To: design team
Subject: Soft swimming robot for gamma-field trials

Our pool inspection crews want a machine that can work close to irradiated items without scratching them. The first step is a small soft swimming robot, driven by water through one line. The crews will build and run it themselves, and scrap a body once it is contaminated. We need 5 a year.

**Use**
- Fresh water at 15 to 30 °C, in runs of 30 minutes beside a gamma source.
- It goes in through a 150 mm port. Below that it has a clear space 320 mm across to open in.
- It may touch racks and cladding, so it needs a soft outside and a dry mass under 200 g without the line.
- It carries no payload.
- It hangs from its line and is lifted out by it.

**What it connects to**
- Our bench syringe pump: 60 ml, 96 ml/min both ways, Luer lock outlet to ISO 80369-7, adjustable relief. It stands level with the water surface, within 100 mm.
- A 6 m line, 4.8 mm outside and 3.2 mm bore, to suit the lid gland and the pump's adapter.
- The line and its connections must bear 0.43 bar.

**Performance**
- One full stroke and return within 35 s.
- We would like the stroke to carry the robot's own weight in water, so that it swims on a slack line. If this pump can't do that, tell us by how much. The first trials can then run with the robot hanging.

**Cost**
- Under €500 a body in materials and labour.
- Under €8,000 for all tooling and fixtures.

**Making**
Our workshop has mills, lathes, a laser cutter, welding, plastic printers, and a casting bench with vacuum and oven. Local firms supply sheet metal, castings, plastic and rubber mouldings, machined parts, tube and fittings.

**Design reasoning**

The pump sets most of this design. At 96 ml/min, a stroke and return in 35 s leaves 17.5 s each way, or 28 ml. Whatever moves has to move on less than that. The port sets the other condition: something that opens towards 320 mm must fold to less than 150 mm.

**Arms that fold on 28 ml**

The pump's water swells the body itself. Each arm is a row of hollow rubber blocks on a continuous floor. Water swells the walls that face the slots between blocks, the top of the row grows longer than the floor, and the arm curls down. One long chamber would be simpler, but it would spend its water on ballooning sideways.

An arm has three free blocks, each 11 mm long at 12.5 mm pitch, and a fourth, shorter one that forms a stub on the hub. That gives three slots. I mould the arm with 15° of droop and curl it to 100°, so each slot opens by about 28°. The chambers are 17 mm wide and 13.5 mm high from floor to eaves, with their middle 8.25 mm above the mid-height of the 3 mm that the floor takes up. The curl therefore needs 17 × 13.5 × 8.25 × 1.48 rad = 2.8 ml an arm, or 17 ml for six. I allow 24 ml, because sides and roofs swell too. That takes 15 s each way.

Eight arms would need 32 ml and 40 s a cycle, which is too slow. Four would be quicker but would lose a third of the paddle area. Six it is. The droop pays for itself as well: starting from flat would take about 28 ml, the whole allowance.

The overall size follows the same way. Laid flat, the robot is 286 mm across, and I estimate 150 g empty. Scaled up by a tenth it would still fit the 320 mm space, but it would weigh 200 g and need 32 ml.

**Rubber and pressure**

The rubber is platinum silicone, Shore 10A, with about 0.15 MPa at 100% stretch. I estimate 0.16 bar in the chambers at full curl. A 30A grade is roughly four times as stiff and would want about 0.64 bar, more than the line's rating.

The walls toward the slots are 2.5 mm thick. The side walls are 1.5 mm, since they must stretch along the arm as it curls. The last wall is 5 mm, because it carries the tip. A 2 mm partition crosses each of the first two free blocks and ties sides, roof and floor together. That makes six chambers an arm, 36 in all. Twin passages 2.5 mm high join them just above the floor, under bridges that leave 2 mm of rubber over the water.

One slot wall gives 0.016 N/mm² × 17 × 13.5 mm × 8.25 mm = 0.030 N m about the floor. A tip weighs only about 2 mN in water, some 48 mm from the middle of the bend, which is 0.0001 N m. Nearly all the torque goes into stretching rubber. There are no bearings: the floor is the hinge, and the rubber springs back as the pump draws the water out.

At 15 °C the 6 m line loses 0.043 bar at full flow (8 × 0.00114 Pa s × 6 m × 1.6 ml/s ÷ (π × (1.6 mm)⁴)). The pump sees about 0.20 bar, or 0.21 if it stands 100 mm low. I set its relief a quarter above the stroke's pressure, at 0.25 bar. I expect a chamber to balloon at about 0.32 bar, so the relief is not optional.

**Closing thirty-six chambers**

Silicone can be printed in one run, but we have no such printer, and buying one for five bodies a year would break the tooling budget. Moulding the body whole doesn't work either. The drooping arms lean six ways, so a single stiff core would not draw, and a lost core would hide every chamber from inspection.

I split the body into 14 mouldings from four moulds: one hub, six roots, six tips and one web. Hub and roots are open underneath, so their cores pull out and I can look into every chamber. The chambers are 17 mm wide over a 12 mm mouth, and this rubber stretches enough to peel off the core.

The web closes everything at once. It is a 1 mm membrane that fills the bays between the roots, with a raised, star-shaped floor 2.5 mm high. Under the chambers that makes 3.5 mm of rubber, meant to resist stretching while the tops lengthen. Its stretch has to be measured on a first arm; if that costs too much curl, the floor needs a layer of fabric.

No bonded joint lies in a wall that swells. Each root has a tenon 7 mm long, 11 mm wide and 9 mm high, which enters solid rubber in the hub. A tongue 12 × 10 × 1.5 mm enters each tip. A tapered peg under each bridge keys the root into the web's floor. All these laps have 0.5 mm a side for a paste of the same rubber. Pegs and floor ends slope by 20°, more than the 15° droop, so the web comes straight down without wiping the paste away.

The tips are solid paddles, 78.5 mm long and 4 mm thick, tapering from 18 to 2 mm in width.

**The line's entry**

The tube is soft polyether polyurethane, bought to the given size. A stock 1/8 inch polypropylene coupler of a gamma-stable grade joins it to the hub's cone. The cone's socket is 4.0 mm for a 4.8 mm tube. Around its mouth is a well for silicone adhesive, which grips the primed tube over 6.6 mm of length, or π × 4.8 × 6.6 = 100 mm². Lifted out full, the robot weighs about 2 N, so the bond carries 0.02 N/mm². Nothing else runs to the body: no wires and no sensors. The pumped volume stands for the arms' position.

**Putting it together**

The hub lies cone down in a cradle that holds the droop. Each root is laid in 2 mm out and pushed home, then the tips go on, with every joint in sight. The web follows, held by suction in a clear carrier on two dowels. Tube and coupler are pushed into the cone and sealed. The cured body is inflated slightly under water to look for bubbles.

The gabled chamber roofs trap air. Before use the body is pumped empty and water let in, again and again, until no air returns. There is no repair inside the body; a leaking one is replaced.

**Against the memo**

- Open space, 320 mm: met, 286 mm flat and about 280 mm relaxed.
- Port, 150 mm: to be tested. At 100° the floor bends to a radius of 15.2 mm, so the crowns lie within 2 × (27 + 15.2 + 20.5) = 125 mm. That leaves 12 mm a side for swelling and for the folded web. It has to go in and come out with the arms curled; the test must also show that the rim folds them if pressure is lost.
- Mass, 200 g: met on the estimate of 150 g without the line; to be weighed.
- Soft outside: met. The only hard piece, the coupler, is buried in the cone.
- Cycle, 35 s: 30 s by the pump's flow, if 24 ml gives full curl; to be tested.
- Line and connections at 0.43 bar: to be tested. The thrust on the tube is only 0.8 N. The chambers would not hold this pressure and depend on the relief, which must be trimmed on each robot because rubber and walls vary.
- Fresh water, 15 to 30 °C: met; silicone, polypropylene and polyether polyurethane all serve in water well above 30 °C, and the line's loss is taken at the cold end.
- Gamma runs of 30 minutes: to be tested on rubber, tube and bond. The memo gives no dose rate, so we need it from the crews first.
- Lifting by the line: to be proved by a pull test on the bond.
- Swimming on a slack line: missed, by a factor of more than 1,000. The paddles move at about 5 mm/s and six of them push with less than 0.1 mN (½ × 1000 × 1.2 × 0.00079 m² × 0.005² each). The body weighs 0.1 to 0.2 N in water, and the return is as slow as the stroke. Thrust grows with the square of speed, so swimming needs a pump and line for more than 30 times the flow on the stroke, and a slower return. Until then it will work its stroke hanging.
- Cost, €500 a body and €8,000 for tooling: not costed. Four moulds for 14 pieces, identical roots and tips, and stock tube and coupler serve it. Materials, labour, moulds and fixtures have to be priced before release.

One feed also means that all six arms move together, so the robot cannot steer.

design.py (build123d, millimetres) builds the pieces and their assembly, and ends with product, the parts list, where each made piece names the folder of its shop programs. Its other words: bodies: what moves as one, the first standing still; joins: how the copies of a body hold; joints: a tree, each at 0 in the pose drawn; order: each copy with the way it comes from, and how far; show: about six seconds of the product at work; stands: false if it is held, hung or bolted down; mounted: what a wall, door or bench holds; tube: a soft hose that may be pinched shut; flexes: a piece that bends as the hinge; in_place: wound, tied or threaded where it sits; limbs: a latch, tab or flap that bends as part of its piece; yearly: how many are made in a year; spec: the ratings, loads, sizes and flows of such a product; drives: what moves each axis; tools: tool points with their payload; balances: it walks, flies, swims or balances.

FILE: design.py
"""A soft swimming robot with six chambered arms, driven by water through one tube.

Water swells the hollow blocks, most of all their walls toward the slots. The top of the arm
grows longer than its floor, and the arm curls down. Drawing the water back lets it spring open.
"""
import math

from build123d import *




# Whole robot
ARMS = 6
SPAN = 286
HEIGHT = 46
CURL = 100  # of a full arm, degrees below the horizontal
SHOWN_CURL = 95  # of its usual stroke
DROOP = 15  # of a relaxed arm, degrees; moulded in
TIP_GIVE = 15  # of a tip against the water, degrees each way
EDGE_R = 1

# Blocks; the hub's middle has the same section
WIDTH = 20
BLOCK_L = 11
BLOCK_H = 20.5
SHOULDER_H = 18
SHOULDER_R = 2
CROWN_W = 11
CAMBER = 0.3  # of a free block's crown
RIB_R, RIB_H = 1.5, 0.15  # the low ribs along each shoulder and round the cone
SHOULDER_RIBS, SHOULDER_RIB_PITCH = 2, 1.6
BLOCKS = 3
PITCH = 12.5
BRIDGE_H = 7.5
SLOT_R = 0.8  # at the bottom of a slot

# Chambers and passages
SLOT_WALL = 2.5  # the wall that swells into a slot
END_WALL = 5  # the last wall carries the tip, and stays nearly flat
BACK_WALL = 1.5  # of a stub, which the hub backs
SIDE_WALL = 1.5  # stretches along the arm as it curls
PARTITION = 2  # across a block between two slots; it ties sides, roof and floor against ballooning
FLOOR = 3
HAUNCH_H, EAVES_H, RIDGE_H = 5.5, 16.5, 18.5
RIDGE_L, RIDGE_W = 0.8, 11  # along and across the arm
PASSAGE_BASE, PASSAGE_TOP, PASSAGE_H = 3.5, 2, 2.5
PASSAGE_SPACING = 8

# Hub
HUB_R = 27  # over the stubs, to the first slot
CROTCH_R = 2
CONE_BASE_D, CONE_TOP_D = 19, 10
CONE_RIBS, CONE_RIB_PITCH = 3, 3
PLENUM_D, PLENUM_EAVES_H = 18, 13
GALLERY_BASE, GALLERY_TOP, GALLERY_H = 5, 2.5, 4.5  # from the plenum to each stub

# Bonded joints: none lies in a wall that swells, and each is a lap with room for the glue and a shoulder to stop on
JOINT_R = 21  # where a root meets the middle of the hub, behind its stub
TENON_L, TENON_H = 7, 9  # a root into the hub
SKIRT = 4  # the foot of a side wall, which laps the floor's edge and stands on the web
PEG_D = 2  # at its tip; one under each bridge keys it into the floor
TAPER = 20  # degrees, of the pegs and the floor's ends; more than DROOP, so the web goes on straight
TONGUE_W, TONGUE_T, TONGUE_L = 10, 1.5, 12  # from the end wall, let into the tip's underside, clear of the water
GLUE_GAP = 0.5  # a side
LEAD_IN = 0.5
PUSH_HOME = 2  # a root is laid in so far out, and its shoulder closes last

# Tips and web
TIP_T = 4
POINT_W, POINT_T = 2, 1
BEVEL_L = 10
TIP_EDGE_R = 0.8
COVE_R, COVE_LAND = 2, 0.6  # the blend from a tip up into the last block
WEB_T = 1
BAY_R = 53  # from the centre to the corner of a bay's V
BAY_ROUND = 18

# Water line: 3/16 x 1/8 inch tube, on a standard 1/8 inch hose barb
TUBE_D, TUBE_BORE = 4.8, 3.2
TUBE_RISE, TUBE_BEND_R, TUBE_BEND, TUBE_RUN = 8, 130, 15, 24  # only the start of its 6 m
INLET_DEPTH = 17
INLET_GRIP = 0.8  # the socket is so much smaller than the tube
BARB_D, BARB_NOSE_D, BARB_BORE = 3.9, 3, 2.4
BARB_L, BARB_CONE_L = 8.5, 5
COLLAR_D, COLLAR_T = 6, 2
SEAL_H = 1
WELL_D, WELL_DEPTH = 8, 7  # for the sealant

# Drive
PUMP_ML_MIN = 96
FILL_ML, FILL_BAR = 24, 0.16  # from relaxed to full; the pump's stroke is set to this volume
LOSS_BAR = 0.043  # in tube and barb, at full flow and 15 deg C
LIMIT_BAR = round(1.25 * (FILL_BAR + LOSS_BAR), 2)  # the pump's relief, 0.25; a chamber balloons only at 0.32
LINE_BAR = 0.43  # what tube, barb and seals must bear; the relief keeps it from the chambers

# Worked out
SECTOR = 360 / ARMS
CROTCH_X = WIDTH / 2 / math.tan(math.radians(SECTOR / 2))  # where the sides of two arms meet
STUB_L = HUB_R - JOINT_R
ROOT_L = BLOCKS * PITCH
ARC_L = ROOT_L - BLOCK_L  # the floor curves as far as the last block
ARC_R = ARC_L / math.radians(DROOP)
BLOCK_MIDDLES = [(k + 1) * PITCH - BLOCK_L / 2 for k in range(BLOCKS)]
BRIDGE_MIDDLES = [middle - PITCH / 2 for middle in BLOCK_MIDDLES]
FIRST_CHAMBER_L = STUB_L - BACK_WALL - SLOT_WALL
TWIN_CHAMBER_L = (BLOCK_L - PARTITION) / 2 - SLOT_WALL  # on each side of a partition
LAST_CHAMBER_L = BLOCK_L - SLOT_WALL - END_WALL
FIRST_CHAMBER, LAST_CHAMBER = -SLOT_WALL - FIRST_CHAMBER_L / 2, ARC_L + SLOT_WALL + LAST_CHAMBER_L / 2  # their middles
CHAMBER_W = WIDTH - 2 * SIDE_WALL
REBATE_W, REBATE_END = WIDTH - 2 * SKIRT, ROOT_L - END_WALL
PAD_W, PAD_H = REBATE_W - 2 * GLUE_GAP, FLOOR - GLUE_GAP
TENON_NOSE = -STUB_L - TENON_L
TIP_L = SPAN / 2 - HUB_R - ROOT_L
TIP_W = WIDTH - 2 * EDGE_R
INLET_SEAT = HEIGHT - INLET_DEPTH
TUBE_STRAIGHT = INLET_DEPTH - COLLAR_T + TUBE_RISE

ON_FLOOR = (Align.CENTER, Align.CENTER, Align.MIN)
FROM_END = (Align.MIN, Align.CENTER, Align.MIN)
FROM_FOOT = (Align.CENTER, Align.MIN)


def along(s):
    """The place on a root's underside, s from the first slot: x runs along the floor and z up from it."""
    on_arc = min(max(s, 0), ARC_L)
    return Pos(0, 0, -ARC_R) * Rot(0, math.degrees(on_arc / ARC_R), 0) * Pos(s - on_arc, 0, ARC_R)


def underside(start, end):
    """The line of a root's underside, from the hub to a place beyond the curve."""
    first, first_slot, middle, last_block, last = (along(s).position for s in (start, 0, ARC_L / 2, ARC_L, end))
    with BuildLine() as line:
        if start < 0:
            Line(first, first_slot)
        ThreePointArc(first_slot, middle, last_block)
        Line(last_block, last)
    return line.wire()


def radius_of(shape):
    """How far its middle lies from the robot's axis."""
    return math.hypot(shape.center().X, shape.center().Y)


def trapezium(base, top, height):
    with BuildSketch() as sketch:
        Polygon((-base / 2, 0), (base / 2, 0), (top / 2, height), (-top / 2, height), align=None)
    return sketch.sketch


def block(length, foot=0, camber=0):
    """A block along +x with a crown and sloping shoulders, from the height foot upward."""
    with BuildPart() as part:
        with BuildSketch(Plane.YZ) as section:
            with BuildLine():
                half = [(WIDTH / 2, foot), (WIDTH / 2, SHOULDER_H), (CROWN_W / 2, BLOCK_H - camber)]
                sides = Polyline(*[(-y, z) for y, z in reversed(half)], *half)
                if camber:
                    ThreePointArc(sides @ 1, (0, BLOCK_H), sides @ 0)
                else:
                    Line(sides @ 1, sides @ 0)
            make_face()
            fillet(section.vertices().group_by(Axis.Y)[1], SHOULDER_R)
        extrude(amount=length)
    return part.part


def shoulder_ribs():
    """The ribs on both shoulders of a free block, about its middle."""
    foot, crown = Vector(WIDTH / 2, SHOULDER_H), Vector(CROWN_W / 2, BLOCK_H - CAMBER)
    down = (foot - crown).normalized()
    start = crown + down.rotate(Axis.Z, -90) * (RIB_R - RIB_H)
    with BuildPart() as part:
        with BuildSketch(Plane.YZ):
            with Locations(*[start + down * (k + 1) * SHOULDER_RIB_PITCH for k in range(SHOULDER_RIBS)]):
                Circle(RIB_R)
            mirror(about=Plane.YZ)
        extrude(amount=BLOCK_L / 2 - EDGE_R - RIB_H, both=True)
    return part.part


def root_block(foot):
    """One free block about its middle, rounded at both ends."""
    with BuildPart() as part:
        with Locations((-BLOCK_L / 2, 0)):
            add(block(BLOCK_L, foot, CAMBER))
        ends = part.faces().filter_by(Plane.YZ)
        fillet([edge for face in ends for edge in face.edges().sort_by(Axis.Z)[1:]], EDGE_R)
        add(shoulder_ribs())
    return part.part


def slots():
    """The three slots across a root, each from the face of one block to the next, with a rounded bottom."""
    inner_faces = [along(0), *[along(middle) * Pos(BLOCK_L / 2, 0) for middle in BLOCK_MIDDLES[:-1]]]
    outer_faces = [along(middle) * Pos(-BLOCK_L / 2, 0) for middle in BLOCK_MIDDLES]
    with BuildPart() as part:
        with BuildSketch(Plane.XZ) as section:
            for inner, outer in zip(inner_faces, outer_faces):
                corners = [(face * Pos(0, 0, z)).position for face, z in
                           ((inner, BRIDGE_H), (outer, BRIDGE_H), (outer, SHOULDER_H), (inner, SHOULDER_H))]
                Polygon(*[(corner.X, corner.Z) for corner in corners], align=None)
            fillet(section.vertices().sort_by(Axis.Y)[:2 * BLOCKS], SLOT_R)
        extrude(amount=WIDTH, both=True)
    return part.part


def chamber(length):
    """One cavity about its middle: open below, widening over the skirts, under a gabled roof."""
    levels = [(FLOOR / 2, length, REBATE_W), (FLOOR, length, REBATE_W), (HAUNCH_H, length, CHAMBER_W),
              (EAVES_H, length, CHAMBER_W), (RIDGE_H, RIDGE_L, RIDGE_W)]
    with BuildPart() as part:
        for height, along_arm, across in levels:
            with BuildSketch(Plane.XY.offset(height)):
                Rectangle(along_arm, across)
        loft(ruled=True)
    return part.part


def gallery(start, end):
    """The water's way over the floor, along +x."""
    with BuildPart() as part:
        with BuildSketch(Plane.YZ.offset(start)):
            with Locations((0, FLOOR)):
                add(trapezium(GALLERY_BASE, GALLERY_TOP, GALLERY_H))
        extrude(amount=end - start)
    return part.part


def lug(length, width, height):
    """A tenon or tongue along +x, with a lead-in on its nose and its upper edges."""
    with BuildPart() as part:
        Box(length, width, height, align=FROM_END)
        chamfer(part.edges().filter_by(lambda edge: edge.center().X > 0 and edge.center().Z > 0), LEAD_IN)
    return part.part


def peg(tip_z, room=0):
    """A tapered peg under a bridge, down to a height; or, with room all round, its socket through the floor."""
    def radius(z):
        return PEG_D / 2 + (z - GLUE_GAP) * math.tan(math.radians(TAPER)) + room / math.cos(math.radians(TAPER))
    with BuildPart() as part:
        with Locations((0, 0, tip_z)):
            Cone(radius(tip_z), radius(FLOOR + GLUE_GAP), FLOOR + GLUE_GAP - tip_z, align=ON_FLOOR)
    return part.part


def floor_end(room=0):
    """The sloping plane on which a root's rebate ends or, with room, the floor that lies in it."""
    return Plane(along(REBATE_END) * Pos(0, 0, FLOOR) * Rot(0, 90 - TAPER, 0)).offset(-room)


def hub_skin():
    """The six-sided middle of the star, with the inlet cone."""
    cone_h = HEIGHT - BLOCK_H
    with BuildPart() as part:
        with PolarLocations(0, ARMS):
            add(block(JOINT_R))
        fillet(part.edges().filter_by(Axis.Z).sort_by(radius_of)[:ARMS], CROTCH_R)
        with Locations((0, 0, BLOCK_H)):
            Cone(CONE_BASE_D / 2, CONE_TOP_D / 2, cone_h, align=ON_FLOOR)
        fillet(part.edges(Select.LAST).filter_by(GeomType.CIRCLE).sort_by(SortBy.RADIUS)[-1], EDGE_R)
        for rise in [(k + 1) * CONE_RIB_PITCH for k in range(CONE_RIBS)]:
            cone_r = (CONE_BASE_D - (CONE_BASE_D - CONE_TOP_D) * rise / cone_h) / 2
            with Locations((0, 0, BLOCK_H + rise)):
                Torus(cone_r + RIB_H - RIB_R, RIB_R)
    return part.part


def hub_inlet():
    """The tube's socket, with a well for the sealant and a groove for the barb's collar."""
    socket_r = (TUBE_D - INLET_GRIP) / 2
    with BuildPart() as part:
        with BuildSketch(Plane.XZ):
            Polygon((0, INLET_SEAT), (socket_r, INLET_SEAT), (socket_r, HEIGHT - WELL_DEPTH),
                    (WELL_D / 2, HEIGHT), (0, HEIGHT), align=None)
        revolve(axis=Axis.Z)
        with Locations((0, 0, INLET_SEAT)):
            Cylinder(COLLAR_D / 2, COLLAR_T, align=ON_FLOOR)
    return part.part


def hub_hollow():
    """All that opens downward: the plenum, and for each arm the floor's rebate, a gallery and the tenon's mortise."""
    bore_r = TUBE_BORE / 2
    roof_top = PLENUM_EAVES_H + PLENUM_D / 2 - bore_r
    mortise_l = TENON_L + GLUE_GAP
    with BuildPart() as branch:
        Box(JOINT_R, REBATE_W, FLOOR, align=FROM_END)
        with Locations((JOINT_R - mortise_l, 0, FLOOR)):
            Box(mortise_l, REBATE_W, TENON_H + GLUE_GAP, align=FROM_END)
        add(gallery(0, JOINT_R))
    with BuildPart() as part:
        with BuildSketch(Plane.XZ):
            Polygon((0, FLOOR), (PLENUM_D / 2, FLOOR), (PLENUM_D / 2, PLENUM_EAVES_H), (bore_r, roof_top),
                    (bore_r, INLET_SEAT), (0, INLET_SEAT), align=None)
        revolve(axis=Axis.Z)
        with PolarLocations(0, ARMS):
            add(branch.part)
    return part.part


def make_hub():
    """The hollow hub; its origin is the middle of the underside."""
    with BuildPart() as part:
        add(hub_skin())
        add(hub_hollow(), mode=Mode.SUBTRACT)
        add(hub_inlet(), mode=Mode.SUBTRACT)
    return part.part


def root_skin():
    """A stub and three free blocks with low bridges between them, a tenon for the hub and a tongue for the tip."""
    with BuildPart() as stub:
        with Locations((-STUB_L, 0)):
            add(block(STUB_L))
        fillet(stub.faces().sort_by(Axis.X)[-1].edges().sort_by(Axis.Z)[1:], EDGE_R)
    with BuildPart() as part:
        with BuildSketch(Plane.YZ.offset(-STUB_L)):
            Rectangle(WIDTH, BRIDGE_H + 2 * SLOT_R, align=FROM_FOOT)
        sweep(path=underside(-STUB_L, BLOCK_MIDDLES[-1]))
        add(stub.part)
        with Locations(*map(along, BLOCK_MIDDLES[:-1])):
            add(root_block(FLOOR))
        with Locations(along(BLOCK_MIDDLES[-1])):
            add(root_block(0))
        add(slots(), mode=Mode.SUBTRACT)
        with Locations(Pos(-STUB_L, 0, FLOOR) * Rot(0, 0, 180)):
            add(lug(TENON_L, PAD_W, TENON_H))
        with Locations(along(ROOT_L)):
            add(lug(TONGUE_L, TONGUE_W, TONGUE_T))
    return part.part


def root_hollow():
    """All that opens downward: the floor's rebate round the pegs, the gallery, the chambers and the twin passages."""
    with BuildPart() as part:
        with BuildSketch(Plane.YZ.offset(TENON_NOSE)):
            Rectangle(REBATE_W, FLOOR, align=FROM_FOOT)
        sweep(path=underside(TENON_NOSE, ROOT_L))
        split(bisect_by=floor_end(), keep=Keep.BOTTOM)
        with Locations(*map(along, BRIDGE_MIDDLES)):
            add(peg(GLUE_GAP), mode=Mode.SUBTRACT)
        add(gallery(TENON_NOSE, FIRST_CHAMBER))
        with BuildSketch(Plane.YZ.offset(FIRST_CHAMBER)):
            with Locations((0, FLOOR)), GridLocations(PASSAGE_SPACING, 0, 2, 1):
                add(trapezium(PASSAGE_BASE, PASSAGE_TOP, PASSAGE_H))
        sweep(path=underside(FIRST_CHAMBER, LAST_CHAMBER))
        with Locations(along(FIRST_CHAMBER)):
            add(chamber(FIRST_CHAMBER_L))
        with Locations(*map(along, BLOCK_MIDDLES[:-1])), GridLocations(TWIN_CHAMBER_L + PARTITION, 0, 2, 1):
            add(chamber(TWIN_CHAMBER_L))
        with Locations(along(LAST_CHAMBER)):
            add(chamber(LAST_CHAMBER_L))
    return part.part


def make_root():
    """The bending part of an arm; its origin is on the underside, at the first slot."""
    with BuildPart() as part:
        add(root_skin())
        add(root_hollow(), mode=Mode.SUBTRACT)
    return part.part


def tip_pocket():
    """The room for a root's tongue and its glue."""
    with BuildPart() as part:
        Box(TONGUE_L + GLUE_GAP, TONGUE_W + 2 * GLUE_GAP, TONGUE_T + GLUE_GAP, align=FROM_END)
    return part.part


def make_tip():
    """A solid paddle with a bevelled point; its origin is on the underside, at the last block's face."""
    cove_end, cove_top = COVE_LAND + COVE_R, TIP_T + COVE_R
    with BuildPart() as part:
        with BuildSketch(Plane.XZ):
            with BuildLine():
                Polyline((COVE_LAND, cove_top), (0, cove_top), (0, 0), (TIP_L, 0), (TIP_L, POINT_T),
                         (TIP_L - BEVEL_L, TIP_T), (cove_end, TIP_T))
                RadiusArc((cove_end, TIP_T), (COVE_LAND, cove_top), COVE_R)
            make_face()
        extrude(amount=TIP_W, both=True)
        with BuildSketch():
            Polygon((0, -TIP_W / 2), (TIP_L, -POINT_W / 2), (TIP_L, POINT_W / 2), (0, TIP_W / 2), align=None)
        extrude(amount=cove_top, mode=Mode.INTERSECT)
        upper_edges = part.edges().filter_by_position(Axis.Z, POINT_T, TIP_T + COVE_R / 2).filter_by(Plane.YZ, reverse=True)
        fillet(upper_edges, TIP_EDGE_R)
        add(tip_pocket(), mode=Mode.SUBTRACT)
    return part.part


def web_outline():
    """The whole web from above: a rounded V from the end of each root to the end of the next."""
    end = HUB_R + along(ROOT_L).position.X
    corners = [Vector(end, -WIDTH / 2), Vector(end, WIDTH / 2), Vector(BAY_R, 0).rotate(Axis.Z, SECTOR / 2)]
    with BuildSketch() as sketch:
        Polygon(*[corner.rotate(Axis.Z, k * SECTOR) for k in range(ARMS) for corner in corners], align=None)
        fillet(sketch.vertices().sort_by(radius_of)[:ARMS], BAY_ROUND)
    return sketch.sketch


def dome(depth, end):
    """A layer under the whole body, out to a place along the arms: a strip under each arm, and a fan in each bay."""
    with BuildPart() as sector:
        with BuildSketch(Plane.YZ.offset(CROTCH_X)):
            Rectangle(WIDTH, depth, align=(Align.CENTER, Align.MAX))
        sweep(path=Pos(HUB_R, 0) * underside(CROTCH_X - HUB_R, end))
        revolve(sector.faces().sort_by(Axis.Y)[-1], Axis((CROTCH_X, WIDTH / 2, 0), (0, 0, 1)), SECTOR)
    with BuildPart() as part:
        with BuildSketch():
            RegularPolygon(CROTCH_X, ARMS, major_radius=False, rotation=SECTOR / 2)
        extrude(amount=-depth)
        with PolarLocations(0, ARMS):
            add(sector.part)
    return part.part


def floor_pad():
    """One arm's floor, from the robot's axis: it fills the rebate under hub and root, and has a socket for each peg."""
    with BuildPart() as part:
        with BuildSketch(Plane.YZ.offset(-HUB_R)) as section:
            Rectangle(PAD_W, PAD_H, align=FROM_FOOT)
            chamfer(section.vertices().group_by(Axis.Y)[-1], LEAD_IN)
        sweep(path=underside(-HUB_R, ROOT_L))
        split(bisect_by=floor_end(GLUE_GAP), keep=Keep.BOTTOM)
        with Locations(*map(along, BRIDGE_MIDDLES)):
            add(peg(-WEB_T, GLUE_GAP), mode=Mode.SUBTRACT)
    return part.part


def make_web():
    """The membrane, in one piece with the floor of all the chambers; its origin is the hub's."""
    with BuildPart() as part:
        add(dome(WEB_T, ROOT_L + BLOCK_L))
        extrude(web_outline(), amount=BLOCK_H, both=True, mode=Mode.INTERSECT)
        with PolarLocations(HUB_R, ARMS):
            add(floor_pad())
    return part.part


def make_tube():
    """The tether, from its lower end."""
    with BuildPart() as part:
        with BuildLine(Plane.XZ) as path:
            rise = Line((0, 0), (0, TUBE_STRAIGHT))
            bend = JernArc(rise @ 1, rise % 1, TUBE_BEND_R, -TUBE_BEND)
            PolarLine(bend @ 1, TUBE_RUN, direction=bend % 1)
        with BuildSketch():
            Circle(TUBE_D / 2)
            Circle(TUBE_BORE / 2, mode=Mode.SUBTRACT)
        sweep(path=path.wire())
    return part.part


def make_barb():
    """A straight 1/8 inch coupler, about its middle."""
    # It keeps the tube's end open and seated; the robot's weight hangs mostly on the inlet seal's bond
    collar, nose = COLLAR_T / 2, COLLAR_T / 2 + BARB_L
    ridge = nose - BARB_CONE_L
    with BuildPart() as part:
        with BuildSketch(Plane.XZ):
            Polygon((BARB_BORE / 2, 0), (COLLAR_D / 2, 0), (COLLAR_D / 2, collar), (TUBE_BORE / 2, collar),
                    (TUBE_BORE / 2, ridge), (BARB_D / 2, ridge), (BARB_NOSE_D / 2, nose), (BARB_BORE / 2, nose), align=None)
        revolve(axis=Axis.Z)
        mirror(about=Plane.XY)
    return part.part


def make_inlet_seal():
    """The bead of adhesive that fills the well and caps the cone; its origin is on the cone's top."""
    well_at_tube = WELL_DEPTH * (WELL_D - TUBE_D) / (WELL_D - TUBE_D + INLET_GRIP)
    with BuildPart() as part:
        with BuildSketch(Plane.XZ):
            with BuildLine():
                Polyline((TUBE_D / 2, SEAL_H), (TUBE_D / 2, -well_at_tube), (WELL_D / 2, 0), (CONE_TOP_D / 2, 0))
                TangentArc((TUBE_D / 2, SEAL_H), (CONE_TOP_D / 2, 0), tangent=(1, 0))
            make_face()
        revolve(axis=Axis.Z)
    return part.part


# Places: the robot hangs upright from its tube, with the points of its tips at z = 0
HUB = Pos(0, 0, -along(ROOT_L + TIP_L).position.Z)
ROOTS = [HUB * Rot(0, 0, k * SECTOR) * Pos(HUB_R, 0) for k in range(ARMS)]
TIPS = [place * along(ROOT_L) for place in ROOTS]
TUBE = HUB * Pos(0, 0, INLET_SEAT + COLLAR_T)
MOUTH = TUBE * Pos(TUBE_BEND_R, 0, TUBE_STRAIGHT) * Rot(0, TUBE_BEND, 0) * Pos(-TUBE_BEND_R, 0, TUBE_RUN)

if __name__ == "__main__":
    root, tip = make_root(), make_tip()
    assembly = Compound(children=[
        HUB * make_hub(),  # Hub-1
        *[place * root for place in ROOTS],  # Root
        *[place * tip for place in TIPS],  # Tip
        HUB * make_web(),  # Web-1
        HUB * Pos(0, 0, INLET_SEAT + COLLAR_T / 2) * make_barb(),  # Barb-1
        TUBE * make_tube(),  # Tube-1
        HUB * Pos(0, 0, HEIGHT) * make_inlet_seal(),  # Inlet seal-1
    ])


def point(place, x=0, y=0, z=0):
    return list((place * Pos(x, y, z)).position)


def way(place, x=0, y=0, z=0):
    return list(Vector(point(place, x, y, z)) - place.position)


def stroke(start, end):
    return {"move": {f"arm {n}": end - DROOP for n in NUMBERS}, "seconds": math.ceil(abs(end - start) / SPEED), "steady": True}


NUMBERS = range(1, ARMS + 1)
ROOT_PIVOT = along(ROOT_L / 2) * Pos(0, 0, BRIDGE_H / 2)  # a curling root swings its tip about the middle of its spine
TIP_ROOT = TIP_L / 5  # the water's drag bends a tip mostly near its root
TORQUE = round(FILL_BAR / 10 * CHAMBER_W * (EAVES_H - FLOOR) * EAVES_H / 2 / 1000, 3)  # N m: a slot wall's thrust about the floor
SPEED = round((CURL - DROOP) * PUMP_ML_MIN / FILL_ML / 60, 1)  # degrees a second, the mean of a stroke

# Supply: nothing on board is electric. A bench pump with a 60 ml syringe feeds tube, barb, plenum, six galleries and
# 36 chambers. It stands level with the water's surface, within 100 mm, or 0.01 bar. From relaxed, FILL_ML curls the
# arms fully, and 4 ml drawn out lifts them flat. A stopped plunger holds the pose. A chamber balloons at twice
# FILL_BAR, with 100 ml in the body, and the relief lies midway: with rubber 10% stiffer and the pump low, a stroke takes
# 0.23 bar and spills nothing; with rubber 10% softer and the pump high, the chambers get 0.26 and bear 0.29. On each
# finished robot the relief is trimmed to a quarter above what its stroke takes, so it opens only if the arms are held
# or start part full. The gables trap air, which is pumped out before the water is let in.
product = {
    "name": "Soft swimming robot",
    "yearly": 5,
    "pieces": {
        "Hub": {"folder": "hub", "material": "silicone", "finish": "#e2705a rubber"},
        "Root": {"folder": "root", "material": "silicone", "finish": "#e2705a rubber"},
        "Tip": {"folder": "tip", "material": "silicone", "finish": "#e89c84 rubber"},
        "Web": {"folder": "web", "material": "silicone", "finish": "#dfe3dc rubber"},
        "Barb": {"bought": "straight barbed coupler 1/8 inch, gamma-stable polypropylene", "material": "PP", "finish": "white plastic"},
        "Tube": {"bought": "soft polyether polyurethane tube 3/16 x 1/8 inch, blue, 6 m", "material": "TPU", "finish": "#1c3f9c rubber", "tube": TUBE_D},
        "Inlet seal": {"bought": "silicone adhesive, translucent, with primer", "material": "silicone", "finish": "#e8cdb8 rubber"},
    },
    # The web curls with the roots and folds in the bays; it is counted with the hub
    "bodies": {
        "hub": ["Hub-1", "Web-1", "Barb-1", "Tube-1", "Inlet seal-1"],
        **{f"root {n}": [f"Root-{n}", f"Tip-{n}"] for n in NUMBERS},
    },
    "joins": [
        *[[f"Root-{n}", other, "glue"] for n in NUMBERS for other in ("Hub-1", f"Tip-{n}", "Web-1")],
        ["Web-1", "Hub-1", "glue"],
        ["Barb-1", "Tube-1", "press"],
        ["Barb-1", "Hub-1", "press"],
        ["Tube-1", "Hub-1", "press"],
        ["Inlet seal-1", "Hub-1", "glue"],
        ["Inlet seal-1", "Tube-1", "glue"],
    ],
    "joints": [
        {"name": f"arm {n}", "type": "hinge", "on": "hub", "moves": f"root {n}", "at": point(place * ROOT_PIVOT),
         "axis": way(place, y=1), "range": [-DROOP, CURL - DROOP], "flexes": f"Root-{n}"} for n, place in zip(NUMBERS, ROOTS)
    ],
    "limbs": [
        {"name": f"tip {n}", "of": f"Tip-{n}", "box": [[TIP_ROOT, -WIDTH, -TIP_T], [SPAN / 2, WIDTH, BLOCK_H]],
         "at": point(place, x=TIP_ROOT, z=TIP_T / 2), "axis": way(place, y=1), "range": [-TIP_GIVE, TIP_GIVE]}
        for n, place in zip(NUMBERS, TIPS)
    ],
    # Each arm is its own actuator, but all six share one feed and can't be moved singly
    "drives": [{"joint": f"arm {n}", "by": ["Hub-1", f"Root-{n}"], "rated": TORQUE, "peak": TORQUE, "speed": SPEED} for n in NUMBERS],
    "tools": [{"on": f"Tip-{n}", "at": point(place, x=TIP_L), "payload_kg": 0} for n, place in zip(NUMBERS, TIPS)],
    # The body is bonded on its back, in a cradle, with every joint of hub, roots and tips in sight. The web comes last,
    # held by suction in a clear carrier of its true size, which runs on two dowels and stops on the cradle's rim.
    # The cured body is blown up a little under water and tried for leaks.
    "order": [
        {"put": ["Hub-1"]},
        *[{"put": [f"Root-{n}"], "path": [way(place, x=PUSH_HOME), [0, 0, -40]]} for n, place in zip(NUMBERS, ROOTS)],
        *[{"put": [f"Tip-{n}"], "from": way(place, x=1), "travel": 20} for n, place in zip(NUMBERS, TIPS)],
        {"put": ["Web-1"], "from": [0, 0, -1], "travel": 40},
        {"group": "tether", "steps": [{"put": ["Tube-1"]}, {"put": ["Barb-1"], "from": [0, 0, -1], "travel": 15}]},
        {"put": ["@tether"], "from": [0, 0, 1], "travel": 30},
        {"put": ["Inlet seal-1"], "in_place": "poured"},  # a paste, squeezed in round the primed tube
    ],
    "show": [stroke(DROOP, SHOWN_CURL), stroke(SHOWN_CURL, DROOP)],
    "spec": {
        "grams": 150,
        "flows": [{"of": "water", "bar": LINE_BAR, "bore": 2, "in": point(MOUTH, z=-2),
                   "out": point(place * along(LAST_CHAMBER), z=BRIDGE_H)} for place in ROOTS],
    },
    "balances": True,
    "stands": False,
    "mounted": ["Tube-1"],
}
